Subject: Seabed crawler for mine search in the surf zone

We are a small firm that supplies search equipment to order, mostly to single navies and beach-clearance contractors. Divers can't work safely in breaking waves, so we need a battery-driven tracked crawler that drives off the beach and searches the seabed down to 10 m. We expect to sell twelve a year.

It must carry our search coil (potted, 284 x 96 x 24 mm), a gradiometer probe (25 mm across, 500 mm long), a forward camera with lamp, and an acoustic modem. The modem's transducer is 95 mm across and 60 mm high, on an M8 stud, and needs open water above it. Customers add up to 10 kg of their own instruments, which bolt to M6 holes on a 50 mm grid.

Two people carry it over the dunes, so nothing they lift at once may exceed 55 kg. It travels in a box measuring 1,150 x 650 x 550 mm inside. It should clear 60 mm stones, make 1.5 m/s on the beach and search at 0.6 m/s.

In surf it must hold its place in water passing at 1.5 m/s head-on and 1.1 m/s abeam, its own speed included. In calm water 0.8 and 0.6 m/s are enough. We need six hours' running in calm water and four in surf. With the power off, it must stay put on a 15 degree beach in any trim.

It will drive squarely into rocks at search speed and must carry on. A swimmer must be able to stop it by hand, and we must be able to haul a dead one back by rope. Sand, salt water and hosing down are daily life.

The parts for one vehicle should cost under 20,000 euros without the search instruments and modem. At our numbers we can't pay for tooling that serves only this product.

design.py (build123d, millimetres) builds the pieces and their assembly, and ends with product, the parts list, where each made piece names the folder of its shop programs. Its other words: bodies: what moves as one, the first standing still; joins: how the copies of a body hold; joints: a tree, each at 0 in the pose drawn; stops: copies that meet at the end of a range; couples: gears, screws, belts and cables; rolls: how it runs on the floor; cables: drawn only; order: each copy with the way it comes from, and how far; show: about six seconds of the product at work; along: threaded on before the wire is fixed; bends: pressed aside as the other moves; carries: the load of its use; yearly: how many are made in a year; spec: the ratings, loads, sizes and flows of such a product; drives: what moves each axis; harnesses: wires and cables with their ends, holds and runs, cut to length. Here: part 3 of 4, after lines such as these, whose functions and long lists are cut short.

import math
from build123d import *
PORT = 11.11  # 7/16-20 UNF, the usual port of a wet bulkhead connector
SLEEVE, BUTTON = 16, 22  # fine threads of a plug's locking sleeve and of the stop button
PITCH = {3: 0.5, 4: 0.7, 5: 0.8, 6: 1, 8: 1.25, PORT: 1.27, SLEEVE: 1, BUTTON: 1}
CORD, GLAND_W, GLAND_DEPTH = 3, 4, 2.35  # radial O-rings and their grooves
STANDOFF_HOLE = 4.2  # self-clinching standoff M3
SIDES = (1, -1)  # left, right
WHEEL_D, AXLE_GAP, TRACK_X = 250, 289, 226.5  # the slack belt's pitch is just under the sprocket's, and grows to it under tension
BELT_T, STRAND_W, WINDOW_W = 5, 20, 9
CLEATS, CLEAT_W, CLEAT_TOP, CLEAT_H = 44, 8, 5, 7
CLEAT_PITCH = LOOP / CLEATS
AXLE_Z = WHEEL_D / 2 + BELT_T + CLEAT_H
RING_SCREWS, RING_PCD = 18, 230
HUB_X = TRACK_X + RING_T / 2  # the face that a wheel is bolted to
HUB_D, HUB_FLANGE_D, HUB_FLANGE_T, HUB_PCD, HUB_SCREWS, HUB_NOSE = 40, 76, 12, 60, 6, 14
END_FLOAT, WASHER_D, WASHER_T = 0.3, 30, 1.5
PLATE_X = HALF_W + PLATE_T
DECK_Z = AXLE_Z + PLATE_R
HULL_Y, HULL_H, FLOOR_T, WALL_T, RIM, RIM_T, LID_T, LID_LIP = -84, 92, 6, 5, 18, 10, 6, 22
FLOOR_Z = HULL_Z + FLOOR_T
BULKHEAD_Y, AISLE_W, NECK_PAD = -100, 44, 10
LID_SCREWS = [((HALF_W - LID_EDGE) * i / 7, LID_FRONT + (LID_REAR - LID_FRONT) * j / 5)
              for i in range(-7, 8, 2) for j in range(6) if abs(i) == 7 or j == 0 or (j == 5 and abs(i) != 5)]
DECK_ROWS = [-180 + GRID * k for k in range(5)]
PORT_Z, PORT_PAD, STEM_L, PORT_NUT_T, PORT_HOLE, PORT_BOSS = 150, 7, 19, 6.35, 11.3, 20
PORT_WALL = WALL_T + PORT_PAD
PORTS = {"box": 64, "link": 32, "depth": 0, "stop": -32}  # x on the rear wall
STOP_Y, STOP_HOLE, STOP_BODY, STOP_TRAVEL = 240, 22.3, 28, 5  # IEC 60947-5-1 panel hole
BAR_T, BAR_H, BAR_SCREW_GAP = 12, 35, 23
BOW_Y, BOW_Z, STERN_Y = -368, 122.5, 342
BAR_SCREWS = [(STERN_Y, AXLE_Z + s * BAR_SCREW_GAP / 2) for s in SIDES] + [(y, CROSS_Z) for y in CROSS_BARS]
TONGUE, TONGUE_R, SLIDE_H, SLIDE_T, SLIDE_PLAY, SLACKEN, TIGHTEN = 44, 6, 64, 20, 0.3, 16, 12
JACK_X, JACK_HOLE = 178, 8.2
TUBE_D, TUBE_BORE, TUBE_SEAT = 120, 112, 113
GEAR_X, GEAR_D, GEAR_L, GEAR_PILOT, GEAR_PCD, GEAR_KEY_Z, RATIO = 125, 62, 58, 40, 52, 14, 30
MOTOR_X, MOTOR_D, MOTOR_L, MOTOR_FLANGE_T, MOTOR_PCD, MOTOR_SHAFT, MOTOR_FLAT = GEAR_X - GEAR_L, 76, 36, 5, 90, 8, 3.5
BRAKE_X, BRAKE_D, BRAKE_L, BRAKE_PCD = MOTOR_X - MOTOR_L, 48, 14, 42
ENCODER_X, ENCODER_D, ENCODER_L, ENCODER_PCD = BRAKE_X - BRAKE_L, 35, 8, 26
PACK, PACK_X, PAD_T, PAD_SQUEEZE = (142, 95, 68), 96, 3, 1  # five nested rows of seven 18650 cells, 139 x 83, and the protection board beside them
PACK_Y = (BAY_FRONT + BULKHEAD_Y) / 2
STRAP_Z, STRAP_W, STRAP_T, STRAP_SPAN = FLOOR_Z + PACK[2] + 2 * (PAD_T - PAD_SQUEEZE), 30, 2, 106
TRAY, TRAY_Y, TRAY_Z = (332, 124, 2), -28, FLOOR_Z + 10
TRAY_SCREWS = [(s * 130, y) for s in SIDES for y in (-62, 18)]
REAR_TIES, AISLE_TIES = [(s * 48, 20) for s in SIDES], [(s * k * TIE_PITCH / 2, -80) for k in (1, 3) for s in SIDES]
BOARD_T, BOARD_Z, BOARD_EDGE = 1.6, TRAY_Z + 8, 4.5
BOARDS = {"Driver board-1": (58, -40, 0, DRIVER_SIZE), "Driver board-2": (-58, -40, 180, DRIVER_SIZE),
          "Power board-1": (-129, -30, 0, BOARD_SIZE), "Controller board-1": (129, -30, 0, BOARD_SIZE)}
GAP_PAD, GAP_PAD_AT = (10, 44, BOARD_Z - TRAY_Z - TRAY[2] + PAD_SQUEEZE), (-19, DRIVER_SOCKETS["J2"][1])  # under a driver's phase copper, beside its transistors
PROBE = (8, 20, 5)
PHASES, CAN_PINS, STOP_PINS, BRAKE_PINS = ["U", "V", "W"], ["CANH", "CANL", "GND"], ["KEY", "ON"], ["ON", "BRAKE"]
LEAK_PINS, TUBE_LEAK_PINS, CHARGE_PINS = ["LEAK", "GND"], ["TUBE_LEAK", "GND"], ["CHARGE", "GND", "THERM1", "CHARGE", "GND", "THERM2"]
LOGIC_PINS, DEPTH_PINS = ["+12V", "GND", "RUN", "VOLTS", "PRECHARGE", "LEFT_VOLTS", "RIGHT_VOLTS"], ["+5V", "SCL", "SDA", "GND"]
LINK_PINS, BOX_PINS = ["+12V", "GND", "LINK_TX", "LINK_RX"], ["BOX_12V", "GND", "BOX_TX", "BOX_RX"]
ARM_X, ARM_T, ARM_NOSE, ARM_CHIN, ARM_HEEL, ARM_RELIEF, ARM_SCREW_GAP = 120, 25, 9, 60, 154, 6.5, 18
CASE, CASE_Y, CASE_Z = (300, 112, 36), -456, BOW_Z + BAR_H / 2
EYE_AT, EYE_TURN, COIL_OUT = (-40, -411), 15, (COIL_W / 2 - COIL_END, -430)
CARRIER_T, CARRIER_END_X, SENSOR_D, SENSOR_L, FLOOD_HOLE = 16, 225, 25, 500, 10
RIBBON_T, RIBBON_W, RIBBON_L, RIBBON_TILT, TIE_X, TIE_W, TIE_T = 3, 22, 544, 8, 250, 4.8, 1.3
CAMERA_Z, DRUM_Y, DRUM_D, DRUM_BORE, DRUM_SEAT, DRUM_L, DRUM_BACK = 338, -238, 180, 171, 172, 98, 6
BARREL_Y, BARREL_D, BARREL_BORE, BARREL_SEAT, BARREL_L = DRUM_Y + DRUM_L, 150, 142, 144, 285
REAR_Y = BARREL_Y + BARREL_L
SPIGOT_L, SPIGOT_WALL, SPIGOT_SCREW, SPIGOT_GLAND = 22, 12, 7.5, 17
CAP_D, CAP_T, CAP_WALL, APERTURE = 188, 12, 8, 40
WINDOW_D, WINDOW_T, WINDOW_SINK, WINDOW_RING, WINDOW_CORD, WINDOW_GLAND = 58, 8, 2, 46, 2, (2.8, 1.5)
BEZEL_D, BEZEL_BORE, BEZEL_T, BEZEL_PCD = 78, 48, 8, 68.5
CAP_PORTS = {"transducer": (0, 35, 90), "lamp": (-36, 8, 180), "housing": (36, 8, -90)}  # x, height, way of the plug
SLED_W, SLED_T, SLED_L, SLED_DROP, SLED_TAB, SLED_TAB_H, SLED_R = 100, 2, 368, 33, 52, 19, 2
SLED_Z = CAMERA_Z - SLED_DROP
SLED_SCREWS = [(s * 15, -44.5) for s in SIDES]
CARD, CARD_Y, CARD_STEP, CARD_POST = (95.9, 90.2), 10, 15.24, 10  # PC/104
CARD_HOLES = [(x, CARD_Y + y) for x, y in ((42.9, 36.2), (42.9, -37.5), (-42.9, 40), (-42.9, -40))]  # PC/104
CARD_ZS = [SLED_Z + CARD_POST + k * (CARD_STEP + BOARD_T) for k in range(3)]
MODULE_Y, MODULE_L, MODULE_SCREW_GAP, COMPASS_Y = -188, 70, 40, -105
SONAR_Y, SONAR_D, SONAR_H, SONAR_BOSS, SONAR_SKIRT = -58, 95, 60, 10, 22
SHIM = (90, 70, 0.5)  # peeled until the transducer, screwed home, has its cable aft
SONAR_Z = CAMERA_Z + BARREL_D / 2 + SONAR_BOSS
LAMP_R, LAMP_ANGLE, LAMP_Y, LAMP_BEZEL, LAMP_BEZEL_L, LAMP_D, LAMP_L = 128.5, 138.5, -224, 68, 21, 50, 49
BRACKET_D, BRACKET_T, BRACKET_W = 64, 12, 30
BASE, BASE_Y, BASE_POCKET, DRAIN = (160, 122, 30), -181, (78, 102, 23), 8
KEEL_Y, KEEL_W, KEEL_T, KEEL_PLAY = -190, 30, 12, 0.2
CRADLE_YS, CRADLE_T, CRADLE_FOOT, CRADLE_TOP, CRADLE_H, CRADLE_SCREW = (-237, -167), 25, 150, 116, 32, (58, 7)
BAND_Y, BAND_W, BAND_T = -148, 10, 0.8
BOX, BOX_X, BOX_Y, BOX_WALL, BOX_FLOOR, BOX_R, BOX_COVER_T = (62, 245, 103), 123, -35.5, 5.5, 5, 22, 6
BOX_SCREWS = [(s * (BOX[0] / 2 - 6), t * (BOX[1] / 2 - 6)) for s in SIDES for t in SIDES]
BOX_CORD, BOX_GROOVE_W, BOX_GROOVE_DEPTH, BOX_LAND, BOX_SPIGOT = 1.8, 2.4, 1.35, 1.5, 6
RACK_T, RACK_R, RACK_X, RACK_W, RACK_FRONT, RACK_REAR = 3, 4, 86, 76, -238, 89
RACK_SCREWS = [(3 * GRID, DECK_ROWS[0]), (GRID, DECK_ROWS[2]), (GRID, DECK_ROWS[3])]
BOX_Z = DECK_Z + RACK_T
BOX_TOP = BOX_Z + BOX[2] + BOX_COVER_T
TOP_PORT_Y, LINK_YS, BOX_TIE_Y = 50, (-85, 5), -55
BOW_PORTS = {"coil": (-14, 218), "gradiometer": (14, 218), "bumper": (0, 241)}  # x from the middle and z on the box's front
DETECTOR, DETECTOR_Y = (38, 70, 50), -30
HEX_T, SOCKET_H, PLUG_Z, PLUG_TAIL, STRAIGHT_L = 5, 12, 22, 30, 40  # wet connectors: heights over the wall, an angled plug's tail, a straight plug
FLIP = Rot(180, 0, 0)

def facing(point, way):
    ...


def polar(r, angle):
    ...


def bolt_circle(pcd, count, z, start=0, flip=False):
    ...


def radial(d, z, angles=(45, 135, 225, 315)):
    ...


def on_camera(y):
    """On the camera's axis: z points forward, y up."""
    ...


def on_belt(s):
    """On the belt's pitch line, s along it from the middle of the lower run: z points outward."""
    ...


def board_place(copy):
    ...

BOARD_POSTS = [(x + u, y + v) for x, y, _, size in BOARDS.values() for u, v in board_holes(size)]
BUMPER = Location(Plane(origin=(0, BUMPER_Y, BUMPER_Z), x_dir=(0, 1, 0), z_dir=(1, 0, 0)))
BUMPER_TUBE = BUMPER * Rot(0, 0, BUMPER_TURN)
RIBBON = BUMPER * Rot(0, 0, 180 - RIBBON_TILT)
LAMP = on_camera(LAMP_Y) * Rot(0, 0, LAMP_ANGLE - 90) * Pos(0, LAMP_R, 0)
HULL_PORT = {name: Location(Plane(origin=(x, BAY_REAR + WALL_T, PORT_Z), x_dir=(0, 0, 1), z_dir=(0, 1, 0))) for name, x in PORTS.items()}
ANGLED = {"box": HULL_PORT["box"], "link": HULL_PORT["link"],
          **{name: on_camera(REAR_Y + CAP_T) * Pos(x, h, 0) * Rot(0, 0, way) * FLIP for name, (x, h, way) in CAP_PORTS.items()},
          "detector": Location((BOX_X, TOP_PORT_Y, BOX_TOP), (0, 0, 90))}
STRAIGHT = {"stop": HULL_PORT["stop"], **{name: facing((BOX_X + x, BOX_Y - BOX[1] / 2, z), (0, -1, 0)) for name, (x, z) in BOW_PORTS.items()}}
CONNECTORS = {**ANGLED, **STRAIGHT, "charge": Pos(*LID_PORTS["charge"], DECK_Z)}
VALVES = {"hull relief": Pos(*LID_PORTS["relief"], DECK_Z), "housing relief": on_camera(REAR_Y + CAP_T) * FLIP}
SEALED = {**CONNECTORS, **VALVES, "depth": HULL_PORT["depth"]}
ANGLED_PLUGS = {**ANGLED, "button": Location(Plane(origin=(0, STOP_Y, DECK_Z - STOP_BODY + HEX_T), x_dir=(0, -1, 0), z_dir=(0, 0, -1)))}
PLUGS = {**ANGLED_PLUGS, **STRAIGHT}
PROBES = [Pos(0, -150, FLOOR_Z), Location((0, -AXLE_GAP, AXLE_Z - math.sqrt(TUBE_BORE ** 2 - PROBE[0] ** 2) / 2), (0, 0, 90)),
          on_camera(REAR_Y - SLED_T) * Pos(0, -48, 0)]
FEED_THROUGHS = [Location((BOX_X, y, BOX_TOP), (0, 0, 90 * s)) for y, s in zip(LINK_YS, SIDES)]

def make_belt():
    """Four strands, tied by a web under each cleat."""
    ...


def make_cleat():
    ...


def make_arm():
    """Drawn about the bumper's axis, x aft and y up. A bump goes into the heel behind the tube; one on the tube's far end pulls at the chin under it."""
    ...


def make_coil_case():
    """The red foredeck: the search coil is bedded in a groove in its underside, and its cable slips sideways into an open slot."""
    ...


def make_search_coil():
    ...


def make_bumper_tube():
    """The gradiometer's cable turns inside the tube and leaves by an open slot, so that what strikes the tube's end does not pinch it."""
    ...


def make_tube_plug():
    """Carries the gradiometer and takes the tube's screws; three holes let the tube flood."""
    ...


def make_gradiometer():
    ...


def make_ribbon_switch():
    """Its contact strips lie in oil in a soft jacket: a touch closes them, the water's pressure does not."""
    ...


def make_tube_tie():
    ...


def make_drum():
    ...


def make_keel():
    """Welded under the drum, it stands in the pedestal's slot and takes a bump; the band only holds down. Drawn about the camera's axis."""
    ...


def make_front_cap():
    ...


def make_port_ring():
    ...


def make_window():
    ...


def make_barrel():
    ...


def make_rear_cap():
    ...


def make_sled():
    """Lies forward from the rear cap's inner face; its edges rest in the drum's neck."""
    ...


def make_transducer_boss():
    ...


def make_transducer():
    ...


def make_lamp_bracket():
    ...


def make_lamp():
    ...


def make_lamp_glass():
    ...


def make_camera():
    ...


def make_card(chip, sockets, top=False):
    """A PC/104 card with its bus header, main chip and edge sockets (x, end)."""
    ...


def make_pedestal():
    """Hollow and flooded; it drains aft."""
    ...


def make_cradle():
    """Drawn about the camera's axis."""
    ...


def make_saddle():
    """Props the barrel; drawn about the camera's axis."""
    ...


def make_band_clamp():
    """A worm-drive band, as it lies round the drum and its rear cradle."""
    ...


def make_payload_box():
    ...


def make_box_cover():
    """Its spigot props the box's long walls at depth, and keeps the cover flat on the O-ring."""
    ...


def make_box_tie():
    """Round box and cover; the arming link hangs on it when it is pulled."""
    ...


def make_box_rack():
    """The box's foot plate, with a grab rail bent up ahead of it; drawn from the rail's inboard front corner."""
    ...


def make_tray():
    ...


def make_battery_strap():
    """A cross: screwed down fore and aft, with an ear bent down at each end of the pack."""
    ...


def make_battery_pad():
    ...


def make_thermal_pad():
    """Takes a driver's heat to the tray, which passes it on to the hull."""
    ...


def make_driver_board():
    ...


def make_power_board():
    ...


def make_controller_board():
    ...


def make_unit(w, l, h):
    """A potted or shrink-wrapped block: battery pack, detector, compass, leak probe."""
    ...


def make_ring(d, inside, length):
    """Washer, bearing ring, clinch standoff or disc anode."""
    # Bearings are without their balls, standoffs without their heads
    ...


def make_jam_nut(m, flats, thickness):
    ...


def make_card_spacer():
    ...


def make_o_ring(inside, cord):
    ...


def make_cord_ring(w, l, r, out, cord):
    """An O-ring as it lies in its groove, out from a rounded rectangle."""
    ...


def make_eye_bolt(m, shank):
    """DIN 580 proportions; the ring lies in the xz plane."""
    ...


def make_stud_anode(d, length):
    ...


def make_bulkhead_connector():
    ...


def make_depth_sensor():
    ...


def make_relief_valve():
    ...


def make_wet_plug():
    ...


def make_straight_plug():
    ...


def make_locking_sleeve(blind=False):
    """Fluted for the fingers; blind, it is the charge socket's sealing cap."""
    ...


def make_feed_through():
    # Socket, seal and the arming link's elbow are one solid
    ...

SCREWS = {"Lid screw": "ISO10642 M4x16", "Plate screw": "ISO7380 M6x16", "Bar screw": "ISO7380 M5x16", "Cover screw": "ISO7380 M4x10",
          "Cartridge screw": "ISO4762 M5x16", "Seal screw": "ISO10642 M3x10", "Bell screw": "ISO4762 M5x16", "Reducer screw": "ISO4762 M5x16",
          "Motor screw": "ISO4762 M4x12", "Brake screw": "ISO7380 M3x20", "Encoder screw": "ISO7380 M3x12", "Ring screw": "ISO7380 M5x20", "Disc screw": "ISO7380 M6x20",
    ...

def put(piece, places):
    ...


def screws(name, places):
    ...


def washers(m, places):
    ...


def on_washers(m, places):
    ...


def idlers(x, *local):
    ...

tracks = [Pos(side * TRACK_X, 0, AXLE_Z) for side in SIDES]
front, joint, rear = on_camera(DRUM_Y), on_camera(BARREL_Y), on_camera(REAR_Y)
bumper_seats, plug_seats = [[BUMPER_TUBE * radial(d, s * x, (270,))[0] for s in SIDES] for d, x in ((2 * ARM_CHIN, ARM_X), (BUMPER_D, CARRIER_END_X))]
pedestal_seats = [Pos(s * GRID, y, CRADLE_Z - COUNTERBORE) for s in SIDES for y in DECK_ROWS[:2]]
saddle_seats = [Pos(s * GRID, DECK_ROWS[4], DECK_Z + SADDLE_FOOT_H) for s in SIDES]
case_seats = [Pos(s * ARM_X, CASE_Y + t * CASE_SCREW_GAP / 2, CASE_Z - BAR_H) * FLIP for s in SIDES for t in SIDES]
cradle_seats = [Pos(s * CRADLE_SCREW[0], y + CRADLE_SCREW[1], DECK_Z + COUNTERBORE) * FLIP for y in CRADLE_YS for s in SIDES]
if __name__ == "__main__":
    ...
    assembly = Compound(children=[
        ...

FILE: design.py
        *put(make_ring(WASHER_D, 6.4, WASHER_T), idlers(HUB_X + HUB_NOSE + END_FLOAT / 2)),  # Thrust washer
        *screws("Axle bolt", idlers(HUB_X + HUB_NOSE + END_FLOAT / 2 + WASHER_T)),  # Axle bolt
        *put(make_belt(), tracks),  # Belt
        *put(make_cleat(), [p * on_belt((k + 0.5) * CLEAT_PITCH) * Pos(0, 0, BELT_T / 2) for p in tracks for k in range(CLEATS)]),  # Cleat
        *put(make_arm(), [BUMPER * Pos(0, 0, s * ARM_X) for s in SIDES]),  # Arm
        *screws("Arm screw", [facing((s * ARM_X, BOW_Y + BAR_T / 2, BOW_Z + t * ARM_SCREW_GAP / 2), (0, 1, 0)) for s in SIDES for t in SIDES]),  # Arm screw
        Pos(0, CASE_Y, CASE_Z) * make_coil_case(),  # Coil case-1
        Pos(0, CASE_Y, CASE_Z) * make_search_coil(),  # Search coil-1
        *screws("Case screw", case_seats),  # Case screw
        Location((*EYE_AT, CASE_Z + CASE[2]), (0, 0, EYE_TURN)) * make_eye_bolt(5, 10),  # Cable eye-1
        BUMPER_TUBE * make_bumper_tube(),  # Bumper tube-1
        *put(make_tube_plug(), [BUMPER_TUBE * Pos(0, 0, s * x) for s in SIDES for x in (ARM_X, CARRIER_END_X)]),  # Tube plug
        BUMPER * make_gradiometer(),  # Gradiometer-1
        RIBBON * make_ribbon_switch(),  # Ribbon switch-1
        *put(make_tube_tie(), [RIBBON * Pos(RIBBON_T / 2, 0, s * TIE_X) for s in SIDES]),  # Tube tie
        *screws("Bumper screw", on_washers(6, bumper_seats)),  # Bumper screw
        *screws("Plug screw", plug_seats),  # Plug screw
        Pos(0, BASE_Y, DECK_Z) * make_pedestal(),  # Pedestal-1
        *washers(6, pedestal_seats + saddle_seats + bumper_seats),  # Deck washer
        *screws("Pedestal screw", on_washers(6, pedestal_seats)),  # Pedestal screw
        *put(make_cradle(), [on_camera(y) for y in CRADLE_YS]),  # Cradle
        *washers(5, cradle_seats),  # Small washer
        *screws("Cradle screw", on_washers(5, cradle_seats)),  # Cradle screw
        on_camera(DECK_ROWS[4]) * make_saddle(),  # Saddle-1
        *screws("Saddle screw", on_washers(6, saddle_seats)),  # Saddle screw
        on_camera(BAND_Y) * make_band_clamp(),  # Band clamp-1
        front * make_drum(),  # Drum-1
        on_camera(KEEL_Y) * make_keel(),  # Keel-1
        front * make_front_cap(),  # Front cap-1
        front * Pos(0, 0, -SPIGOT_GLAND) * make_o_ring(167, CORD),  # Drum O-ring-1
        front * Pos(0, 0, CAP_T - WINDOW_SINK) * make_window(),  # Window-1
        front * Pos(0, 0, CAP_T - WINDOW_SINK - 0.75) * make_o_ring(WINDOW_RING, WINDOW_CORD),  # Window O-ring-1
        front * Pos(0, 0, CAP_T) * make_port_ring(),  # Port ring-1
        *screws("Port screw", [front * p for p in bolt_circle(BEZEL_PCD, 6, CAP_T + BEZEL_T)]),  # Port screw
        front * radial(DRUM_D, -SPIGOT_SCREW, (0,))[0] * make_stud_anode(14, 8),  # Button anode-1
        front * radial(DRUM_D, -SPIGOT_SCREW, (180,))[0] * make_stud_anode(12, 46),  # Pencil anode-1
        joint * make_barrel(),  # Barrel-1
        rear * make_rear_cap(),  # Rear cap-1
        *put(make_o_ring(139, CORD), [joint * Pos(0, 0, -SPIGOT_GLAND), rear * Pos(0, 0, SPIGOT_GLAND)]),  # Barrel O-ring
        *screws("Cap screw", [at * p for at, d, way in ((front, DRUM_D, -1), (joint, BARREL_D, -1), (rear, BARREL_D, 1)) for p in radial(d, way * SPIGOT_SCREW)]),  # Cap screw
        Pos(0, REAR_Y, SLED_Z) * make_sled(),  # Sled-1
        *screws("Sled screw", [rear * Pos(x, h, SLED_T) for x, h in SLED_SCREWS]),  # Sled screw
        Pos(0, MODULE_Y, SLED_Z + SLED_T) * make_camera(),  # Camera-1
        *screws("Camera screw", [Pos(0, MODULE_Y + s * MODULE_SCREW_GAP / 2, SLED_Z) * FLIP for s in SIDES]),  # Camera screw
        Pos(20, COMPASS_Y, SLED_Z + SLED_T) * make_unit(30, 30, 16),  # Compass-1
        *put(make_ring(STANDOFF_HOLE, 3, CARD_POST), [Pos(x, y, SLED_Z) for x, y in CARD_HOLES]),  # Sled standoff
        Pos(0, CARD_Y, CARD_ZS[0]) * make_card(36, [(22, 1), (0, 1), (-22, 1), (20, -1)]),  # Mission computer-1
        Pos(0, CARD_Y, CARD_ZS[1]) * make_card(16, [(0, -1)]),  # Video digitiser-1
        Pos(0, CARD_Y, CARD_ZS[2]) * make_card(28, [(0, 1)], top=True),  # Acoustic modem-1
        *put(make_card_spacer(), [Pos(x, y, z + BOARD_T) for z in CARD_ZS[:2] for x, y in CARD_HOLES]),  # Card spacer
        *screws("Card screw", [Pos(x, y, CARD_ZS[2] + BOARD_T) for x, y in CARD_HOLES]),  # Card screw
        Pos(0, SONAR_Y, SONAR_Z) * make_transducer_boss(),  # Transducer boss-1
        Pos(0, SONAR_Y, SONAR_Z) * make_ring(*SHIM),  # Transducer shim-1
        Pos(0, SONAR_Y, SONAR_Z + SHIM[2]) * make_transducer(),  # Transducer-1
        LAMP * make_lamp_bracket(),  # Lamp bracket-1
        LAMP * make_lamp(),  # Lamp-1
        LAMP * make_lamp_glass(),  # Lamp glass-1
        *screws("Lamp screw", [LAMP * p for p in radial(LAMP_D - 0.2 + 2 * 8, -BRACKET_T / 2, (90,))]),  # Lamp screw
        Pos(RACK_X, RACK_FRONT, DECK_Z) * make_box_rack(),  # Box rack-1
        *screws("Rack screw", [Pos(x, y, BOX_Z) for x, y in RACK_SCREWS]),  # Rack screw
        Pos(BOX_X, BOX_Y, BOX_Z) * make_payload_box(),  # Payload box-1
        *screws("Foot screw", [Pos(BOX_X + x, BOX_Y + y, DECK_Z) * FLIP for x, y in BOX_SCREWS]),  # Foot screw
        Pos(BOX_X, BOX_Y, BOX_Z + BOX[2] - BOX_GROOVE_DEPTH / 2) * make_cord_ring(BOX[0] - 2 * BOX_WALL, BOX[1] - 2 * BOX_WALL, BOX_R, BOX_LAND + BOX_GROOVE_W / 2, BOX_CORD),  # Box O-ring-1
        Pos(BOX_X, BOX_Y, BOX_TOP) * make_box_cover(),  # Box cover-1
        *screws("Box screw", [Pos(BOX_X + x, BOX_Y + y, BOX_TOP) for x, y in BOX_SCREWS]),  # Box screw
        Location((BOX_X, BOX_TIE_Y, (BOX_Z + BOX_TOP) / 2), (90, 0, 0)) * make_box_tie(),  # Box tie-1
        Pos(BOX_X, DETECTOR_Y, BOX_Z + BOX_FLOOR) * make_unit(*DETECTOR),  # Detector-1
        *put(make_feed_through(), FEED_THROUGHS),  # Feed-through
        *put(make_bulkhead_connector(), CONNECTORS.values()),  # Bulkhead connector
        *put(make_o_ring(13.5, 1.5), [p * Pos(0, 0, 0.58) for p in SEALED.values()]),  # Port O-ring
        *put(make_jam_nut(PORT, 17, PORT_NUT_T), [p * Pos(0, 0, -PORT_WALL) for p in ANGLED.values()]),  # Port nut
        *put(make_wet_plug(), ANGLED_PLUGS.values()),  # Wet plug
        *put(make_straight_plug(), STRAIGHT.values()),  # Straight plug
        *put(make_locking_sleeve(), PLUGS.values()),  # Locking sleeve
        CONNECTORS["charge"] * make_locking_sleeve(blind=True),  # Charge cap-1
        HULL_PORT["depth"] * make_depth_sensor(),  # Depth sensor-1
        *put(make_relief_valve(), VALVES.values()),  # Relief valve
        *put(make_unit(*PROBE), PROBES),  # Leak probe
        *put(make_unit(*PACK), [Pos(s * PACK_X, PACK_Y, FLOOR_Z + PAD_T - PAD_SQUEEZE) for s in SIDES]),  # Battery pack
        *put(make_battery_pad(), [Pos(s * PACK_X, PACK_Y, z) for z in (FLOOR_Z, STRAP_Z - PAD_T) for s in SIDES]),  # Battery pad
        *put(make_battery_strap(), [Pos(s * PACK_X, PACK_Y, STRAP_Z) for s in SIDES]),  # Battery strap
        *screws("Strap screw", [Pos(s * PACK_X, PACK_Y + t * STRAP_SPAN / 2, STRAP_Z + STRAP_T) for s in SIDES for t in SIDES]),  # Strap screw
        Pos(0, TRAY_Y, TRAY_Z) * make_tray(),  # Tray-1
        *screws("Tray screw", [Pos(x, y, TRAY_Z + TRAY[2]) for x, y in TRAY_SCREWS]),  # Tray screw
        *put(make_ring(STANDOFF_HOLE, 3, BOARD_Z - TRAY_Z), [Pos(x, y, TRAY_Z) for x, y in BOARD_POSTS]),  # Tray standoff
        *put(make_thermal_pad(), [board_place(f"Driver board-{n}") * Pos(*GAP_PAD_AT, PAD_SQUEEZE - GAP_PAD[2]) for n in (1, 2)]),  # Thermal pad
        *put(make_driver_board(), [board_place("Driver board-1"), board_place("Driver board-2")]),  # Driver board
        board_place("Power board-1") * make_power_board(),  # Power board-1
        board_place("Controller board-1") * make_controller_board(),  # Controller board-1
        *screws("Board screw", [Pos(x, y, BOARD_Z + BOARD_T) for x, y in BOARD_POSTS]),  # Board screw
    ])


# ================================================================ product
X, Y, Z = Vector(1, 0, 0), Vector(0, 1, 0), Vector(0, 0, 1)
NAMES = ("left", "right")
ALU, SHEET, STAINLESS, ACETAL = "aluminium 6061-T6", "aluminium 5052-H32", "stainless steel 316", "acetal (POM)"
BLACK, BLACK_PLASTIC = "#1a2126 anodised", "#15181b plastic"
REDUCER = "precision planetary reducer 62 mm, two stages, 30:1, 90% efficient, 25 N m, 37 N m peak"
MOTOR = "flat brushless servo motor 76 mm, 24 V 290 W, 4000 rpm, 0.7 N m"
BRAKE = "thin spring-applied brake 48 x 14, 0.6 N m, 24 V 4 W"
STOP = "submersible emergency stop button 22 mm, pressure-balanced, for 10 bar, 40 mm head, latching, pull release, 1 NC, 30 V 5 A, with wet-mate socket"
PLUG = "wet-mate cable plug with captive locking sleeve M16 x 1, 6 contacts, 300 V 5 A, coded"
LIGHT = "underwater LED lamp 12 V 6 W"


def of(piece, group=0, count=1):
    """The names of the group-th run of count copies."""
    return [f"{piece}-{group * count + k + 1}" for k in range(count)]


def made(material, finish, *names):
    return {name: {"folder": name.lower().replace(" ", "_"), "material": material, "finish": finish} for name in names}


def bought(name, material, finish, grams, *threads, **more):
    return {"bought": name, "material": material, "finish": finish, "grams": grams, **({"threads": list(threads)} if threads else {}), **more}


def thread(m, depth, place=Pos(), male=False):
    return {"male": male, "d": m, "pitch": PITCH[m], "from": place.position, "to": (place * Pos(0, 0, -depth)).position}


PIECES = {
    **made(ALU, BLACK, "Hull", "Lid", "Side plate", "Bow bar", "Stern bar", "Cross bar", "Slide block", "Motor tube", "Neck", "Cartridge",
           "Drive hub", "Backing ring", "Drum", "Front cap", "Barrel", "Rear cap", "Transducer boss", "Lamp bracket", "Keel"),
    **made(ALU, "aluminium", "Motor bell", "Sprocket ring", "Seal plate"),
    **made(ALU, "#46565a anodised", "Port ring"),
    **made(ALU, "#8f9a9a paint", "Payload box"),
    **made(ALU, "#b4cbe6 paint", "Box cover"),
    **made(SHEET, BLACK, "Stern cover"),
    **made(SHEET, "aluminium", "Tray", "Sled", "Battery strap"),
    **made(SHEET, "#7f8a8a paint", "Box rack"),
    **made(STAINLESS, "stainless steel", "Drive shaft", "Stub axle"),
    **made("alloy steel 42CrMo4", "blackened steel", "Coupling"),
    **made("HDPE", BLACK_PLASTIC, "Drive disc", "Middle wheel", "Idler wheel"),
    **made(ACETAL, BLACK_PLASTIC, "Idler hub", "Arm", "Cradle", "Saddle"),
    **made("PVC", "#3c4846 plastic", "Pedestal"),
    **made("PVC", BLACK_PLASTIC, "Bumper tube", "Tube plug"),
    **made("PVC", "#c8443f plastic", "Coil case"),
    **made("acrylic", "clear", "Window"),
    **made("FR4", "green plastic", "Driver board", "Power board", "Controller board"),
    **made("rubber NR", "#a2683a rubber", "Belt"),  # amber gum on an aramid fabric, which is not drawn
    **made("rubber NR", "#b89c78 rubber", "Cleat"),  # 80 Shore A
    **made("foam", "black rubber", "Battery pad"),  # soft closed-cell EPDM, squeezed by a third
    **made(SHEET, BLACK, "Ballast bin", "Ballast hatch"),
    **made(ALU, BLACK, "Bin tie"),
    **{name: {"bought": size, "material": STAINLESS, "finish": "stainless steel"} for name, size in SCREWS.items()},
    **{name: {"bought": SCREWS[name], "material": STAINLESS, "finish": "blackened stainless steel"}
       for name in ("Cap screw", "Port screw", "Lamp screw", "Plate screw", "Bar screw", "Disc screw", "Wheel screw", "Lid screw", "Bin screw")},
    "Case screw": {"bought": SCREWS["Case screw"], "material": "PA6-GF30", "finish": "black plastic"},  # no metal inside the search coil
    **{f"{name} O-ring": {"bought": f"ORING {size}", "material": "rubber NBR"} for name, size in
       (("Neck", "31.5x2"), ("Cartridge", "108x3"), ("Drum", "167x3"), ("Barrel", "139x3"), ("Window", "46x2"), ("Port", "13.5x1.5"))},
    "Lid O-ring": bought("O-ring AS568-281, 380.59 x 3.53, NBR 70", "rubber NBR", "black rubber", 15),
    "Box O-ring": bought("O-ring 170 x 1.8, NBR 70", "rubber NBR", "black rubber", 2),
    "Dowel": {"bought": "ISO2338 8x16", "material": STAINLESS, "finish": "stainless steel"},
    "Wheel washer": {"bought": "ISO7089 M6", "material": STAINLESS, "finish": "blackened stainless steel"},
    "Deck washer": {"bought": "ISO7089 M6", "material": STAINLESS, "finish": "stainless steel"},
    "Ring washer": {"bought": "ISO7089 M5", "material": STAINLESS, "finish": "blackened stainless steel"},
    "Small washer": {"bought": "ISO7089 M5", "material": STAINLESS, "finish": "stainless steel"},
    "Jack nut": {"bought": "ISO7040 M8", "material": STAINLESS, "finish": "stainless steel"},
    "Bin nut": {"bought": "CLINCH M5", "material": STAINLESS, "finish": "stainless steel"},
    "Bearing inner ring": {"bought": "BEARING 6005"},
    "Bearing outer ring": {"bought": "BEARING 6005"},
    "Tray standoff": {"bought": "STANDOFF M3x8"},
    "Sled standoff": {"bought": "STANDOFF M3x10"},
    "Card spacer": bought("PC/104 stacking spacer M3 x 15.24, brass", "brass", "brass", 3.3, thread(3, 6, male=True), thread(3, 6, Pos(0, 0, CARD_STEP))),
    "Circlip": bought("bore circlip DIN 472 47 x 1.75, groove 49.5 x 1.85", "spring steel", "blackened spring steel", 6.1, flexible=True),
    "Shaft seal": bought("rotary shaft seal 24 x 35 x 7, pressure type for 10 bar, NBR, stainless spring, packed with grease", "rubber NBR", "black rubber", 8),
    "Coupling key": bought("parallel key DIN6885 A 5 x 5 x 16, C45", "steel C45", "steel", 2.9),
    "Hub key": bought("parallel key DIN6885 A 6 x 6 x 20, stainless A4", STAINLESS, "stainless steel", 5.3),
    "Shaft washer": bought("penny washer M6, 30 x 1.5, stainless A4", STAINLESS, "stainless steel", 8),
    "Thrust washer": bought("thrust washer 6.4 x 30 x 1.5, stainless A4", STAINLESS, "stainless steel", 8),
    "Bush": bought("flanged plain bush 20 x 23 x 16.5, flange 30, plastic", "filled pa6 with solid lubricant", "dark grey plastic", 3.1),
    "Reducer case": bought(REDUCER, "steel", "blackened steel", 780, *[thread(5, 12, p) for p in bolt_circle(GEAR_PCD, 4, 0)],
                           *[thread(4, 10, p) for p in bolt_circle(MOTOR_PCD, 4, -GEAR_L, flip=True)]),
    "Reducer output": bought(REDUCER, "steel", "steel", 380),
    "Reducer sun": bought(REDUCER, "steel", "steel", 15),
    "Motor stator": bought(MOTOR, "steel", "aluminium", 450, *[thread(3, 7, p) for p in bolt_circle(BRAKE_PCD, 4, -MOTOR_L, 45, flip=True)]),
    "Motor rotor": bought(MOTOR, "steel", "steel", 190),
    "Brake body": bought(BRAKE, "steel", "zinc steel", 105, *[thread(3, 5, p) for p in bolt_circle(ENCODER_PCD, 2, -BRAKE_L, 90, flip=True)]),
    "Brake disc": bought(BRAKE, "steel", "steel", 15),
    "Encoder": bought("incremental encoder 35 mm, 500 lines with commutation tracks, 5 V", "PC", "black plastic", 12),
    "Stern eye": bought("eye bolt DIN580 M8, 140 kg, stainless A4", STAINLESS, "stainless steel", 47, thread(8, 13, male=True)),
    "Cable eye": bought("eye bolt M5, nylon", "pa66", "white plastic", 1.6, thread(5, 10, male=True)),
    "Hull anode": bought("zinc disc anode 32 x 10", "zinc", "zinc", 55),
    "Ballast anode": bought("zinc block anode 100 x 50 x 12, two holes", "zinc", "zinc", 420),
    "Button anode": bought("zinc button anode 14 x 8, M4 stud", "zinc", "zinc", 9, thread(4, 10, male=True)),
    "Pencil anode": bought("zinc pencil anode 12 x 46, M4 stud", "zinc", "blackened zinc", 37, thread(4, 10, male=True)),
    "Search coil": bought("potted pulse-induction search coil 284 x 96, 300 uH, with screened lead", "epoxy", "black plastic", 330),
    "Gradiometer": bought("submersible fluxgate gradiometer probe 25 x 500, 12 V", "glass laminate", "black plastic", 400),
    "Ribbon switch": bought("oil-filled ribbon switch 22 x 544 with dead ends of 30, pressure-balanced, for 10 bar, 24 V 1 A", "PVC", "#8fa09e plastic", 45),
    "Tube tie": bought("cable tie 4.8 x 300, nylon, 220 N", "pa66", "white plastic", 2, flexible=True),
    "Box tie": bought("cable tie 4.8 x 430, nylon, 220 N", "pa66", "#b4bcbc plastic", 2.9, flexible=True),
    "Band clamp": bought("worm-drive band clamp 10 wide, 190 to 210, stainless A4", STAINLESS, "stainless steel", 50, flexible=True),
    "Camera": bought("low-light block camera 12 V 3 W", "aluminium", "black paint", 230, *[thread(3, 6, Pos(0, s * MODULE_SCREW_GAP / 2, 0) * FLIP) for s in SIDES]),
    "Compass": bought("compass and inertial module 5 V", "aluminium", "red paint", 18),
    "Mission computer": bought("PC/104 computer card 12 V 6 W with lamp output", "FR4", "green plastic", 110),
    "Video digitiser": bought("PC/104 video digitiser card 2 W", "FR4", "green plastic", 65),
    "Acoustic modem": bought("PC/104 acoustic modem card 2 W, 1200 baud", "FR4", "green plastic", 95),
    "Transducer": bought("acoustic modem transducer 95 x 60, 9 to 14 kHz, M8 stud", "polyurethane", "#1c262a plastic", 620, thread(8, SONAR_BOSS - 1, male=True)),
    "Transducer shim": bought("peelable shim ring 70 x 90, polyester", "PET", "black plastic", 1.8),
    "Lamp": bought(LIGHT, "aluminium", BLACK, 240),
    "Lamp glass": bought(LIGHT, "glass", "#c9d2d2 plastic", 12),
    "Detector": bought("pulse-induction detector module 12 V 6 W, isolated supply and RS-232, reads its other inputs between pulses", "epoxy", "black plastic", 150),
    "Feed-through": bought("wet-mate feed-through M8 with bonded seal and pull-off elbow, one pole, 3 A, plastic body", "PPS-GF40", "#8a3c2c plastic", 5, thread(8, STEM_L, male=True)),
    "Bulkhead connector": bought("wet-mate bulkhead connector 7/16-20, hard-anodised 6061 shell, 6 contacts, 300 V 5 A, coded, with leads", "aluminium", BLACK, 14,
                                 thread(PORT, STEM_L, male=True), thread(SLEEVE, SOCKET_H - HEX_T, Pos(0, 0, SOCKET_H), male=True)),
    "Port nut": bought("jam nut 7/16-20, stainless A4", STAINLESS, "stainless steel", 7.5, thread(PORT, PORT_NUT_T)),
    "Wet plug": bought(PLUG, "rubber CR", "black rubber", 11),
    "Straight plug": bought(PLUG, "rubber CR", "black rubber", 7),
    "Locking sleeve": bought(PLUG, ACETAL, BLACK_PLASTIC, 2.5, thread(SLEEVE, SOCKET_H - HEX_T - 0.5, Pos(0, 0, SOCKET_H))),
    "Charge cap": bought("sealing cap M16 x 1 for a wet-mate socket", ACETAL, BLACK_PLASTIC, 6.5, thread(SLEEVE, SOCKET_H - HEX_T - 0.5, Pos(0, 0, SOCKET_H))),
    "Stop button": bought(STOP, ACETAL, "yellow plastic", 40, thread(BUTTON, STOP_BODY, male=True), thread(SLEEVE, SOCKET_H - HEX_T, Pos(0, 0, -STOP_BODY), male=True)),
    "Stop head": bought(STOP, ACETAL, "red plastic", 22),
    "Stop nut": bought("panel nut M22 x 1, nylon", "pa66", "black plastic", 2, thread(BUTTON, 6)),
    "Depth sensor": bought("depth sensor 10 bar, 5 V, 7/16-20, with leads", STAINLESS, "stainless steel", 30, thread(PORT, STEM_L, male=True)),
    "Relief valve": bought("pressure relief valve 7/16-20, opens outward at 0.3 bar, takes a vacuum test adapter", "aluminium", BLACK, 13, thread(PORT, STEM_L, male=True)),
    "Leak probe": bought("self-adhesive leak probe with leads", "ABS", "blue plastic", 1),
    "Battery pack": bought("lithium-ion pack 7S5P 25.2 V 17.5 Ah, 30 A, with balancing protection board and thermistor", "lithium-ion cells", "blue plastic", 1780),
    "Thermal pad": bought("thermal gap pad 10 x 44 x 7, 3.5 W/mK, 35 Shore 00, insulating, self-adhesive", "silicone", "grey rubber", 7),
}
PIECES["Slide block"]["threads"] = [thread(8, TONGUE / 2, facing((TONGUE / 2, 0, JACK_X - PLATE_X), (1, 0, 0)))]

BODIES = {"hull": ["Hull-1"], "stop": ["Stop head-1"]}
JOINTS = [{"name": "stop", "type": "slide", "on": "hull", "moves": "stop", "at": (0, STOP_Y, DECK_Z), "axis": -Z, "range": [0, STOP_TRAVEL], "holds_by": ["Stop head-1", "Stop button-1"]}]
COUPLES, STOPS = [], [{"joint": "stop", "at": limit, "between": ["Stop head-1", "Stop button-1"]} for limit in (0, STOP_TRAVEL)]
JOINS = [["Neck-1", "Motor tube-1", "weld"], ["Lamp bracket-1", "Drum-1", "weld"], ["Keel-1", "Drum-1", "weld"], ["Transducer boss-1", "Barrel-1", "weld"],  # TIG
         ["Search coil-1", "Coil case-1", "glue"], ["Ribbon switch-1", "Bumper tube-1", "glue"], ["Band clamp-1", "Drum-1", "clamp"], ["Band clamp-1", "Cradle-2", "clamp"],
         ["Compass-1", "Sled-1", "glue"], ["Detector-1", "Payload box-1", "glue"],  # foam tape
         *[[probe, on, "glue"] for probe, on in zip(of("Leak probe", 0, 3), ("Hull-1", "Motor tube-1", "Sled-1"))],
         *[[tie, "Bumper tube-1", "tie"] for tie in of("Tube tie", 0, 2)], ["Box tie-1", "Payload box-1", "tie"],
         *[[dowel, "Hull-1", "press"] for dowel in of("Dowel", 0, 4)],
         *[[post, "Tray-1", "press"] for post in of("Tray standoff", 0, len(BOARD_POSTS))],  # clinched
         *[[post, "Sled-1", "press"] for post in of("Sled standoff", 0, 4)],  # clinched
         *[[nut, *of("Ballast bin", i), "press"] for i in range(2) for nut in of("Bin nut", i, 6) + of("Bin nut", 3 + i, 4)],  # clinched
         *[[pad, on, "glue"] for pad, on in zip(of("Battery pad", 0, 4), ["Hull-1", "Hull-1", *of("Battery strap", 0, 2)])],
         *[[pad, "Tray-1", "glue"] for pad in of("Thermal pad", 0, 2)],
         *[[bush, *of("Idler hub", k), "press"] for k in range(4) for bush in of("Bush", k, 2)]]


def idler_disc(k):
    return of("Idler wheel" if k % 2 else "Middle wheel", k // 2)


def idler_copies(k):
    return of("Idler hub", k) + idler_disc(k) + of("Bush", k, 2) + of("Wheel screw", k, HUB_SCREWS) + of("Wheel washer", 2 + k, HUB_SCREWS)


def hinge(name, on, at, axis=X, **more):
    return {"name": name, "type": "hinge", "on": on, "moves": name, "at": at, "axis": axis, **more}

for i, (side, name) in enumerate(zip(SIDES, NAMES)):
    n, rear_idler = i + 1, 2 * i + 1
    BODIES |= {
        f"{name} drive": [f"{piece}-{n}" for piece in ("Drive shaft", "Coupling", "Reducer output", "Hub key", "Drive hub", "Drive disc", "Sprocket ring", "Backing ring", "Shaft washer", "Shaft bolt")]
        + of("Bearing inner ring", i, 2) + of("Coupling key", i, 2) + of("Ring screw", i, RING_SCREWS) + of("Ring washer", i, RING_SCREWS)
        + of("Disc screw", i, HUB_SCREWS) + of("Wheel washer", i, HUB_SCREWS),
        f"{name} rotor": [f"Motor rotor-{n}", f"Reducer sun-{n}", f"Brake disc-{n}"],
        f"{name} middle wheel": idler_copies(2 * i),
        f"{name} tensioner": of("Slide block", i) + of("Stub axle", rear_idler) + of("Clamp screw", i, 4) + of("Thrust washer", rear_idler) + of("Axle bolt", rear_idler),
        f"{name} rear wheel": idler_copies(rear_idler),
        f"{name} jack": [f"Jack screw-{n}", f"Jack nut-{n}"]}  # the clamp screws are eased while the jack sets the track
    JOINTS += [
        hinge(f"{name} drive", "hull", (side * TRACK_X, -AXLE_GAP, AXLE_Z)),
        hinge(f"{name} rotor", "hull", (side * MOTOR_X, -AXLE_GAP, AXLE_Z)),
        hinge(f"{name} middle wheel", "hull", (side * TRACK_X, 0, AXLE_Z)),
        hinge(f"{name} jack", "hull", (side * JACK_X, STERN_Y, AXLE_Z), Y, range=[-TIGHTEN * 360 / PITCH[8], SLACKEN * 360 / PITCH[8]]),
        {"name": f"{name} tensioner", "type": "slide", "on": "hull", "moves": f"{name} tensioner", "at": (side * PLATE_X, AXLE_GAP, AXLE_Z), "axis": Y, "range": [-SLACKEN, TIGHTEN]},
        hinge(f"{name} rear wheel", f"{name} tensioner", (side * TRACK_X, AXLE_GAP, AXLE_Z))]
    COUPLES += [
        {"follows": f"{name} rotor", "drive": f"{name} drive", "ratio": RATIO, "between": [f"Reducer sun-{n}", f"Reducer output-{n}"], "unit": True},
        {"follows": f"{name} tensioner", "drive": f"{name} jack", "ratio": -PITCH[8] / 360, "between": [f"Slide block-{n}", f"Jack screw-{n}"]},
        *[{"follows": f"{name} {which} wheel", "drive": f"{name} drive", "between": [wheel, f"Drive disc-{n}"], "belt": f"Belt-{n}"}
          for which, wheel in (("middle", f"Middle wheel-{n}"), ("rear", f"Idler wheel-{n}"))]]
    STOPS += [{"joint": f"{name} tensioner", "at": limit, "between": [f"Slide block-{n}", f"Side plate-{n}"]} for limit in (-SLACKEN, TIGHTEN)]
    JOINS += [[f"Reducer sun-{n}", f"Motor rotor-{n}", "glue"], [f"Brake disc-{n}", f"Motor rotor-{n}", "glue"],  # retaining compound, 1 MPa at peak torque
              *[[ring, f"Drive shaft-{n}", "press"] for ring in of("Bearing inner ring", i, 2)],
              *[[seal, f"Cartridge-{n}", "press"] for seal in of("Shaft seal", i, 2)],
              *[[cleat, f"Belt-{n}", "glue"] for cleat in of("Cleat", i, CLEATS)]]  # buffed, and bonded with cold-vulcanising cement


# ---------------------------------------------------------------- order of assembly
def step(copies, way=None, travel=60):
    return {"put": [copies] if isinstance(copies, str) else copies, **({"from": way, "travel": travel} if way is not None else {})}


def wound(*copies):
    return {"put": list(copies), "in_place": "wound"}


def group(name, *steps):
    return {"group": name, "steps": list(steps)}


def copy_at(piece, places, name):
    return f"{piece}-{list(places).index(name) + 1}"


def plug_at(name):
    return copy_at("Straight plug", STRAIGHT, name) if name in STRAIGHT else copy_at("Wet plug", ANGLED_PLUGS, name)


def port_steps(*names):
    """Each connector, valve or sensor goes in over its O-ring."""
    steps = []
    for name in names:
        way = SEALED[name].z_axis.direction
        body = copy_at("Bulkhead connector", CONNECTORS, name) if name in CONNECTORS else copy_at("Relief valve", VALVES, name) if name in VALVES else "Depth sensor-1"
        steps += [step(copy_at("Port O-ring", SEALED, name), way, 20), step(body, way, 30)]
        if name in ANGLED:
            steps.append(step(copy_at("Port nut", ANGLED, name), -way, 20))
    return steps


def plug_steps(*names):
    return [step([plug_at(name), copy_at("Locking sleeve", PLUGS, name)], PLUGS[name].z_axis.direction, 20) for name in names]


def cap_steps(k):
    return [step(copy, (on_camera(0) * p).z_axis.direction, 20) for copy, p in zip(of("Cap screw", k, 4), radial(1, 0))]


def drive_steps(i):
    n, out, name = i + 1, X * SIDES[i], NAMES[i]
    bearings = [list(pair) for pair in zip(of("Bearing inner ring", i, 2), of("Bearing outer ring", i, 2))]
    keys = of("Coupling key", i, 2)
    return [
        group(f"{name} shaft", step(f"Drive shaft-{n}"), step(bearings[0], out, 70), step(bearings[1], -out), step(keys[0], Y * SIDES[i], 30)),
        group(f"{name} gearmotor", step([f"Reducer case-{n}", f"Reducer output-{n}", f"Reducer sun-{n}"]), step(keys[1], Y * SIDES[i], 40),
              step(f"Motor bell-{n}", out), step(of("Reducer screw", i, 4), out), step([f"Motor stator-{n}", f"Motor rotor-{n}"], -out),
              step(of("Motor screw", i, 4), -out), step([f"Brake body-{n}", f"Brake disc-{n}"], -out), step(of("Brake screw", i, 4), -out),
              step(f"Encoder-{n}", -out), step(of("Encoder screw", i, 2), -out)),
        group(f"{name} drive unit", step(f"Cartridge-{n}"), step(f"@{name} shaft", -out, 100), step(f"Circlip-{n}", -out),
              *[step(seal, out) for seal in of("Shaft seal", i, 2)],
              step(f"Cartridge O-ring-{n}", -out), step(f"Coupling-{n}", -out), step(f"@{name} gearmotor", -out), step(of("Bell screw", i, 4), -out, 170)),
        step(f"@{name} drive unit", out, 200)]


def plate_steps(i):
    out = X * SIDES[i]
    return [step(of("Dowel", i, 2), out), step(of("Side plate", i), out, 70), step(of("Plate screw", i, 3), out), step(of("Cartridge screw", i, 6), out),
            step(of("Seal plate", i), out), step(of("Seal screw", i, 4), out)]


def bin_group(i):
    out = X * SIDES[i]
    return group(f"{NAMES[i]} bin", step(of("Ballast bin", i)), step(of("Bin nut", i, 6), -out, 20), step(of("Bin nut", 3 + i, 4), out, 20), step(of("Corner screw", i, 4), -out))


def track_steps(i):
    n, out, name = i + 1, X * SIDES[i], NAMES[i]
    steps = [step(f"Slide block-{n}", -out, 30)]
    for k in (2 * i, 2 * i + 1):
        bushes = of("Bush", k, 2)
        steps += [step(of("Stub axle", k), out), step(of("Clamp screw", i, 4), -out) if k % 2 else step(of("Axle screw", i, 4), out),
                  group(f"idler {k + 1}", step(of("Idler hub", k)), step(bushes[0], out), step(bushes[1], -out), step(idler_disc(k), out),
                        step(of("Wheel washer", 2 + k, HUB_SCREWS), out), step(of("Wheel screw", k, HUB_SCREWS), out)),
                  step(f"@idler {k + 1}", out), step(of("Thrust washer", k), out), step(of("Axle bolt", k), out)]
    return steps + [
        step(f"Jack nut-{n}", -Z, 90), step(f"Jack screw-{n}", Y, 90), step(f"Hub key-{n}", Y * SIDES[i], 30),
        group(f"{name} sprocket", step(f"Backing ring-{n}"), step(f"Sprocket ring-{n}", out), step(f"Drive disc-{n}", out),
              step(of("Ring washer", i, RING_SCREWS), out), step(of("Ring screw", i, RING_SCREWS), out),
              step(f"Drive hub-{n}", -out), step(of("Wheel washer", i, HUB_SCREWS), out), step(of("Disc screw", i, HUB_SCREWS), out)),
        step(f"@{name} sprocket", out), step(f"Shaft washer-{n}", out), step(f"Shaft bolt-{n}", out),
        group(f"{name} track", step(f"Belt-{n}"), *[step(cleat, on_belt((k + 0.5) * CLEAT_PITCH).z_axis.direction, 20) for k, cleat in enumerate(of("Cleat", i, CLEATS))])]


CHIN = -BUMPER_TUBE.y_axis.direction
ORDER = [
    step("Hull-1"),
    *port_steps(*PORTS), step(of("Hull anode", 0, 2), -Z), step(of("Anode screw", 0, 2), -Z),
    # The nose is built on the bench: a cord draws each drive's plugs through the neck while the unit still stands outside the tube.
    group("nose", step("Motor tube-1"), step("Neck-1", Y), step("Neck O-ring-1", Y), step("Leak probe-2", X, 220), *drive_steps(0), *drive_steps(1)), step("@nose", -Y),
    group("board tray", step("Tray-1"), step(of("Tray standoff", 0, len(BOARD_POSTS)), -Z, 20)), step("@board tray", Z, 100), step(of("Tray screw", 0, 4), Z, 100),
    step(of("Thermal pad", 0, 2), Z, 100), step(list(BOARDS), Z, 100), step(of("Board screw", 0, len(BOARD_POSTS)), Z, 100), step("Leak probe-1", Z, 100),
    step(of("Battery pad", 0, 2), Z, 100), step(of("Battery pack", 0, 2), Z, 100), step(of("Battery pad", 1, 2), Z), step(of("Battery strap", 0, 2), Z), step(of("Strap screw", 0, 4), Z),
    group("hatch", step("Lid-1"), *port_steps("charge", "hull relief"), step("Charge cap-1", Z)),
    step("Lid O-ring-1", Z), step("@hatch", Z), step(of("Lid screw", 0, len(LID_SCREWS)), Z),
    *plate_steps(0),
    group("bow", step("Bow bar-1"), step(of("Arm", 0, 2), -Y), step(of("Arm screw", 0, 4), Y)), step("@bow", -Y), step(of("Plate screw", 3, 2), X),
    group("stern", step("Stern bar-1"), step(of("Ballast anode", 0, 2), -Y), step(of("Ballast screw", 0, 4), -Y)), step("@stern", Y),
    group("bins", bin_group(0), step("@left bin"), step(of("Bin tie", 0, 2), -X), step(of("Bin screw", 6, 2), X, 160),
          bin_group(1), step("@right bin", -X), step(of("Bin screw", 7, 2), -X, 160)),
    step("@bins", -X), step(of("Bin screw", 0, 6), X),
    step(of("Cross bar", 0, 2), Z), step(of("Bar screw", 0, len(BAR_SCREWS)), X), *plate_steps(1), step(of("Bar screw", 1, len(BAR_SCREWS)), -X), step(of("Plate screw", 4, 2), -X),
    step(of("Bin screw", 1, 6), -X), *track_steps(0), *track_steps(1),
    group("coil", step("Coil case-1"), step("Search coil-1", -Z), step("Cable eye-1", Z)), step("@coil", Z), step(of("Case screw", 0, 4), -Z),
    group("bumper", step("Bumper tube-1"), *[step(plug, X * side, 260) for i, side in enumerate(SIDES) for plug in of("Tube plug", i, 2)],
          step("Gradiometer-1", X, 580), step(of("Plug screw", 0, 2), CHIN), step("Ribbon switch-1", -Y), wound(*of("Tube tie", 0, 2))),
    step("@bumper", Z - Y * 0.3, 90), step(of("Deck washer", 3, 2), CHIN), step(of("Bumper screw", 0, 2), CHIN),
    group("box top", step("Box cover-1"), *port_steps("detector"), step(of("Feed-through", 0, 2), Z)),
    group("box", step("Payload box-1"), *port_steps(*BOW_PORTS), step("Detector-1", Z, 120), step("Box O-ring-1", Z), step("@box top", Z),
          step(of("Box screw", 0, 4), Z), wound("Box tie-1"), {"put": ["Box rack-1"], "path": [-Z * 5, -X * 90]}, step(of("Foot screw", 0, 4), -Z)),
    step("@box", Z, 100), step(of("Rack screw", 0, 3), Z, 130), *plug_steps(*BOW_PORTS, "detector"),
    group("mount", step("Pedestal-1"), step(of("Cradle", 0, 2), Z), step(of("Small washer", 0, 4), -Z), step(of("Cradle screw", 0, 4), -Z)),
    step("@mount", Z, 130), step(of("Deck washer", 0, 4), Z), step(of("Pedestal screw", 0, 4), Z),
    step("Saddle-1", Z, 130), step(of("Deck washer", 2, 2), Z), step(of("Saddle screw", 0, 2), Z),
    group("barrel", step("Barrel-1"), step("Transducer boss-1", Z)),
    group("port", step("Front cap-1"), step("Window O-ring-1", -Y), step("Window-1", -Y), step("Port ring-1", -Y), step(of("Port screw", 0, 6), -Y), step("Drum O-ring-1", Y)),
    group("sled", step("Sled-1"), step(of("Sled standoff", 0, 4), -Z, 20)),
    group("electronics", step("Rear cap-1"), step("Barrel O-ring-2", -Y), *port_steps(*CAP_PORTS, "housing relief"),
          step("@sled", -Y), step(of("Sled screw", 0, 2), -Y), step("Leak probe-3", -Y),
          step("Mission computer-1", Z), step(of("Card spacer", 0, 4), Z), step("Video digitiser-1", Z), step(of("Card spacer", 1, 4), Z), step("Acoustic modem-1", Z),
          step(of("Card screw", 0, 4), Z), step("Camera-1", Z), step(of("Camera screw", 0, 2), -Z), step("Compass-1", Z)),
    group("camera housing", step("Drum-1"), step("Lamp bracket-1", LAMP.y_axis.direction), step("Keel-1", -Z), step("Barrel O-ring-1", Y), step("@barrel", Y), *cap_steps(1),
          step("@electronics", Y, 420), *cap_steps(2), step("@port", -Y), *cap_steps(0), step("Button anode-1", X), step("Pencil anode-1", -X),
          step(["Lamp-1", "Lamp glass-1"], -Y, 90), step("Lamp screw-1", LAMP.y_axis.direction), step("Transducer shim-1", Z), step("Transducer-1", Z), *plug_steps(*CAP_PORTS)),
    *plug_steps("box", "link", "stop"), step("Stern cover-1", Y, 300), step(of("Ballast hatch", 0, 2), Z), step(of("Cover screw", 0, 6), Z), step("Stern eye-1", Y),
    step(["Stop button-1", "Stop head-1"], Z), step("Stop nut-1", -Z), *plug_steps("button"),
    step("@camera housing", Z, 120), {"put": ["Band clamp-1"], "in_place": "threaded"},
    wound("@left track"), wound("@right track")]  # endless, and walked sideways over the wheels with the tensioners slack

# ---------------------------------------------------------------- wiring
COLOURS = ["red", "black", "white", "green", "yellow", "blue", "orange", "grey"]
COIL_PINS, FIELD_PINS, BUMP_PINS = ["COIL_A", "COIL_B"], ["PROBE_12V", "PROBE_0V", "FIELD"], ["BUMP", "BUMP_RETURN"]  # a cable's screen takes the next contact
CODING = {"link": "A", "housing": "A", "box": "B", "detector": "B", "stop": "C", "button": "C", "lamp": "D", "transducer": "E",
          "coil": "C", "gradiometer": "D", "bumper": "E"}  # no plug fits another socket within its reach; the charger's is F
POWER, CONTROL, BAY_DONE, BARREL_DONE, HOUSING_ON = "Power board-1", "Controller board-1", "Strap screw-1", "Compass-1", "Band clamp-1"


def socket(board, ref):
    return {"board": board, "ref": ref, "keyed": f"label {ref}"}


def end(copy, by, at, out, row=X, **more):
    return {"on": copy, "by": by, "at": at, "out": out, "row": row, **more}


def stem(name):
    """The leads on the dry side of a bulkhead connector or the depth sensor."""
    place, copy = SEALED[name], copy_at("Bulkhead connector", CONNECTORS, name) if name in CONNECTORS else "Depth sensor-1"
    return end(copy, "lead", (place * Pos(0, 0, -STEM_L)).position, -place.z_axis.direction, place.y_axis.direction, pitch=1.5)


def wet(name):
    # The plug is moulded on its cable and goes on with it
    place = PLUGS[name]
    tail, way = (Pos(0, 0, STRAIGHT_L), place.z_axis) if name in STRAIGHT else (Pos(PLUG_TAIL, 0, PLUG_Z), place.x_axis)
    return end(plug_at(name), "mould", (place * tail).position, way.direction, place.y_axis.direction, keyed=f"coding {CODING[name]}")


def card_socket(copy, level, by, x, way):
    return end(copy, by, (x, CARD_Y + way * CARD[1] / 2, CARD_ZS[level] + BOARD_T + 3), Y * way)


def on_tray(name, bridge, along, d):
    return {name: {"tie": "Tray-1", "at": (*bridge, TRAY_Z + TRAY[2] + d / 2 + 0.2), "along": along}}


def on_bulkhead(x, z, d):
    return {"wall": {"by": "glue", "on": "Hull-1", "at": (x, BULKHEAD_Y + WALL_T + d / 2 + 0.2, z), "along": X}}  # a dab of silicone


def taped(on, at, along):
    return {"by": "tape", "on": on, "at": at, "along": along}


def round_bumper(r, angle, x):
    return (BUMPER * Pos(*polar(r, angle), x)).position


def over_bow(z, x, d):
    """Along the coil case's left end at z, and over the motor tube at x."""
    return {"case": taped("Coil case-1", (CASE[0] / 2 + d / 2 + 0.2, -425, z), Y), "crest": taped("Motor tube-1", (x, -AXLE_GAP, AXLE_Z + (TUBE_D + d) / 2 + 0.2), Y)}


def harness(name, after, a, b, way, holds=None, cover=None, **cores):
    via = ["a", *way, "b"]
    if a.get("on", "").startswith("Bulkhead"):  # the crimped leads pass port and nut before their housing goes on
        b = b | {"fitted_in_place": True}
    return {"name": name, "after": after, "ends": {"a": a, "b": b}, "holds": holds or {}, "runs": [{"via": via, "cover": cover} if cover else via], **cores}


def wires(nets, size, amps, colours=COLOURS):
    """Single wires, pin to pin; the first two carry the current unless all are phases."""
    return [[net, f"a.{k}", f"b.{k}", f"{size} {colour}", amps if k < 3 or nets == PHASES else 0.02] for k, (net, colour) in enumerate(zip(nets, colours), 1)]


def cable(kind, d, nets, amps):
    return [{"kind": kind, "d": d, "from": "a", "to": "b", "cores": [[net, str(k), str(k), colour, amps if k < 3 else 0.02] for k, (net, colour) in enumerate(zip(nets, COLOURS), 1)]}]


def pack_harness(n, z, to_wall, to_plug, to_sense):
    """A pack's two leads, and its thermistor for the charger."""
    side = SIDES[n - 1]
    return {"name": f"{NAMES[n - 1].title()} pack", "after": BAY_DONE, "holds": on_bulkhead(-60, z, 7.5),
            "ends": {"a": end(f"Battery pack-{n}", "lead", (side * (PACK_X - PACK[0] / 2), -130, 168), -X * side, Z, pitch=4), "b": socket(POWER, f"J{n}"), "sense": socket(POWER, f"J{9 + n}")},
            "runs": [["a", *to_wall, "wall", *to_plug, "b"], ["wall", *to_sense, "sense"]],
            "wires": wires(["GND", f"PACK{n}"], "AWG14 silicone", 15, MINUS_FIRST) + [[f"THERM{n}", "a.3", "sense.1", "AWG26 white", 0.01], ["GND", "a.4", "sense.2", "AWG26 black", 0.01]]}


MINUS_FIRST = ["black", "red"]
HARNESSES = [
    pack_harness(1, 180, [122, (8, -112, 168), (2, -86, 174), (-22, -84, 180)], [110, (-110, -89, 178), (-138, -80, 174)], [146, (-120, -89, 185), (-156, -72, 168)]),  # close to the bulkhead, past a deck hole's boss
    pack_harness(2, 168, [98, (-8, -112, 168), (-15, -90, 168), (-34, -88, 168)], [75, (-100, -82, 172)], [70, (-90, -78, 162)]),
    harness("Left supply", BAY_DONE, socket(POWER, "J3"), socket("Driver board-1", "J1"), [90, (-92, -64, 166), (-70, -82, 160), "wall", 130, (20, -84, 162), (58, -80, 168)],
            on_bulkhead(-40, 156, 5.8), cover="twisted", wires=wires(["GND", "LEFT>+24V"], "AWG16 silicone", 13, MINUS_FIRST)),
    harness("Right supply", BAY_DONE, socket(POWER, "J4"), socket("Driver board-2", "J1"), [75, (-86, -14, 172)], wires=wires(["GND", "RIGHT>+24V"], "AWG16 silicone", 13, MINUS_FIRST)),
    harness("Logic supply", BAY_DONE, socket(POWER, "J5"), socket(CONTROL, "J1"), [87, (-100, 20, 150), (-78, 20, 132), "right", 97, "left", 85, (78, 20, 132), (100, 20, 150)],
            on_tray("left", REAR_TIES[0], X, 4.9) | on_tray("right", REAR_TIES[1], X, 4.9), wires=wires(LOGIC_PINS, "AWG22", 2.3)),
    harness("Hull stop port", BAY_DONE, stem("stop"), socket(POWER, "J6"), [100, (-42, 24, 152), (-88, 10, 158)], wires=wires(STOP_PINS, "AWG22", 2, ["red", "white"])),
    harness("Charge", BAY_DONE, stem("charge"), socket(POWER, "J7"), [170, (-124, -22, 168), (-140, -42, 168), (-156, -20, 168), (-146, 6, 166)],
            wires=[[net, f"a.{k}", f"b.{k}", *{"CHARGE": ("AWG20 silicone red", 3.5), "GND": ("AWG20 silicone black", 3.5)}.get(net, ("AWG26 silicone white", 0.01))] for k, net in enumerate(CHARGE_PINS, 1)]),
    harness("Left CAN", BAY_DONE, socket(CONTROL, "J2"), socket("Driver board-1", "J4"), [65, (84, -15, 154)], cover="twisted", wires=wires(CAN_PINS, "AWG26", 0.05, ["yellow", "green", "black"])),
    harness("Right CAN", BAY_DONE, socket(CONTROL, "J3"), socket("Driver board-2", "J4"), [85, (90, -80, 148), (70, -90, 148), "wall", 125, (0, -90, 146), (-52, -84, 148)],
            on_bulkhead(40, 146, 2), cover="twisted", wires=wires(CAN_PINS, "AWG26", 0.05, ["yellow", "green", "black"])),
    harness("Hull link", BAY_DONE, stem("link"), socket(CONTROL, "J4"), [100, (42, 22, 152), (88, 6, 156)], cover="twisted", wires=wires(LINK_PINS, "AWG22", 1.6)),
    harness("Hull detector port", BAY_DONE, stem("box"), socket(CONTROL, "J5"), [105, (76, 26, 154), (130, 28, 158)], cover="twisted", wires=wires(BOX_PINS, "AWG24", 0.6)),
    harness("Depth", BAY_DONE, stem("depth"), socket(CONTROL, "J6"), [140, (12, 20, 154), (60, 8, 162), (92, -8, 156)], cover="twisted",
            wires=wires(DEPTH_PINS, "AWG26", 0.01, ["red", "green", "white", "black"])),
    harness("Leak", BAY_DONE, end("Leak probe-1", "lead", PROBES[0].position + (0, PROBE[1] / 2, 3), Y, pitch=1.5), socket(CONTROL, "J7"), [92, (14, -115, 115), (19, -94, 134), "wall", 90, (72, -80, 148), (92, -56, 152)],
            on_bulkhead(48, 138, 2), cover="twisted", wires=wires(LEAK_PINS, "AWG26", 0.01, ["blue", "black"])),
    harness("Tube leak", BAY_DONE, end("Leak probe-2", "lead", PROBES[1].position + (0, PROBE[0] / 2, 3), Y, pitch=1.5), socket(CONTROL, "J9"),
            [250, (0, -260, 98), (0, -246, 122), (0, -234, AXLE_Z - 11), (0, -206, AXLE_Z - 11), (14, -130, 126), (19, -94, 130), "wall", 90, (90, -90, 146), (108, -82, 150)],
            on_bulkhead(48, 132, 2), cover="twisted", wires=wires(TUBE_LEAK_PINS, "AWG26", 0.01, ["blue", "black"])),

    harness("Housing link", BARREL_DONE, stem("housing"), card_socket("Mission computer-1", 0, "JST XH 4", 22, 1), [89, (32, 104, 328)], cover="twisted", wires=wires(LINK_PINS, "AWG22", 1.6)),
    harness("Housing lamp", BARREL_DONE, stem("lamp"), card_socket("Mission computer-1", 0, "JST XH 2", -22, 1), [89, (-32, 104, 328)], wires=wires(["LAMP", "GND"], "AWG22", 0.5)),
    harness("Housing transducer", BARREL_DONE, stem("transducer"), card_socket("Acoustic modem-1", 2, "JST VH 2", 0, 1), [84, (4, 104, 358)], cover="twisted", wires=wires(["PING_A", "PING_B"], "AWG22", 0.3)),
    harness("Housing leak", BARREL_DONE, end("Leak probe-3", "lead", PROBES[2].position + (0, -PROBE[2], 6), -Y, pitch=1.5), card_socket("Mission computer-1", 0, "JST GH 2", 0, 1),
            [90, (0, 112, 298), (0, 80, 316)], cover="twisted", wires=wires(LEAK_PINS, "AWG26", 0.01, ["blue", "black"])),
    harness("Video", BARREL_DONE, end("Camera-1", "JST PH 4", (0, MODULE_Y + MODULE_L / 2 + 4, SLED_Z + SLED_T + 41), Y), card_socket("Video digitiser-1", 1, "JST PH 4", 0, -1),
            [115, (-8, -94, 340)], cover="twisted", wires=wires(["+12V", "GND", "VIDEO", "VIDEO_RETURN"], "AWG26", 0.25)),
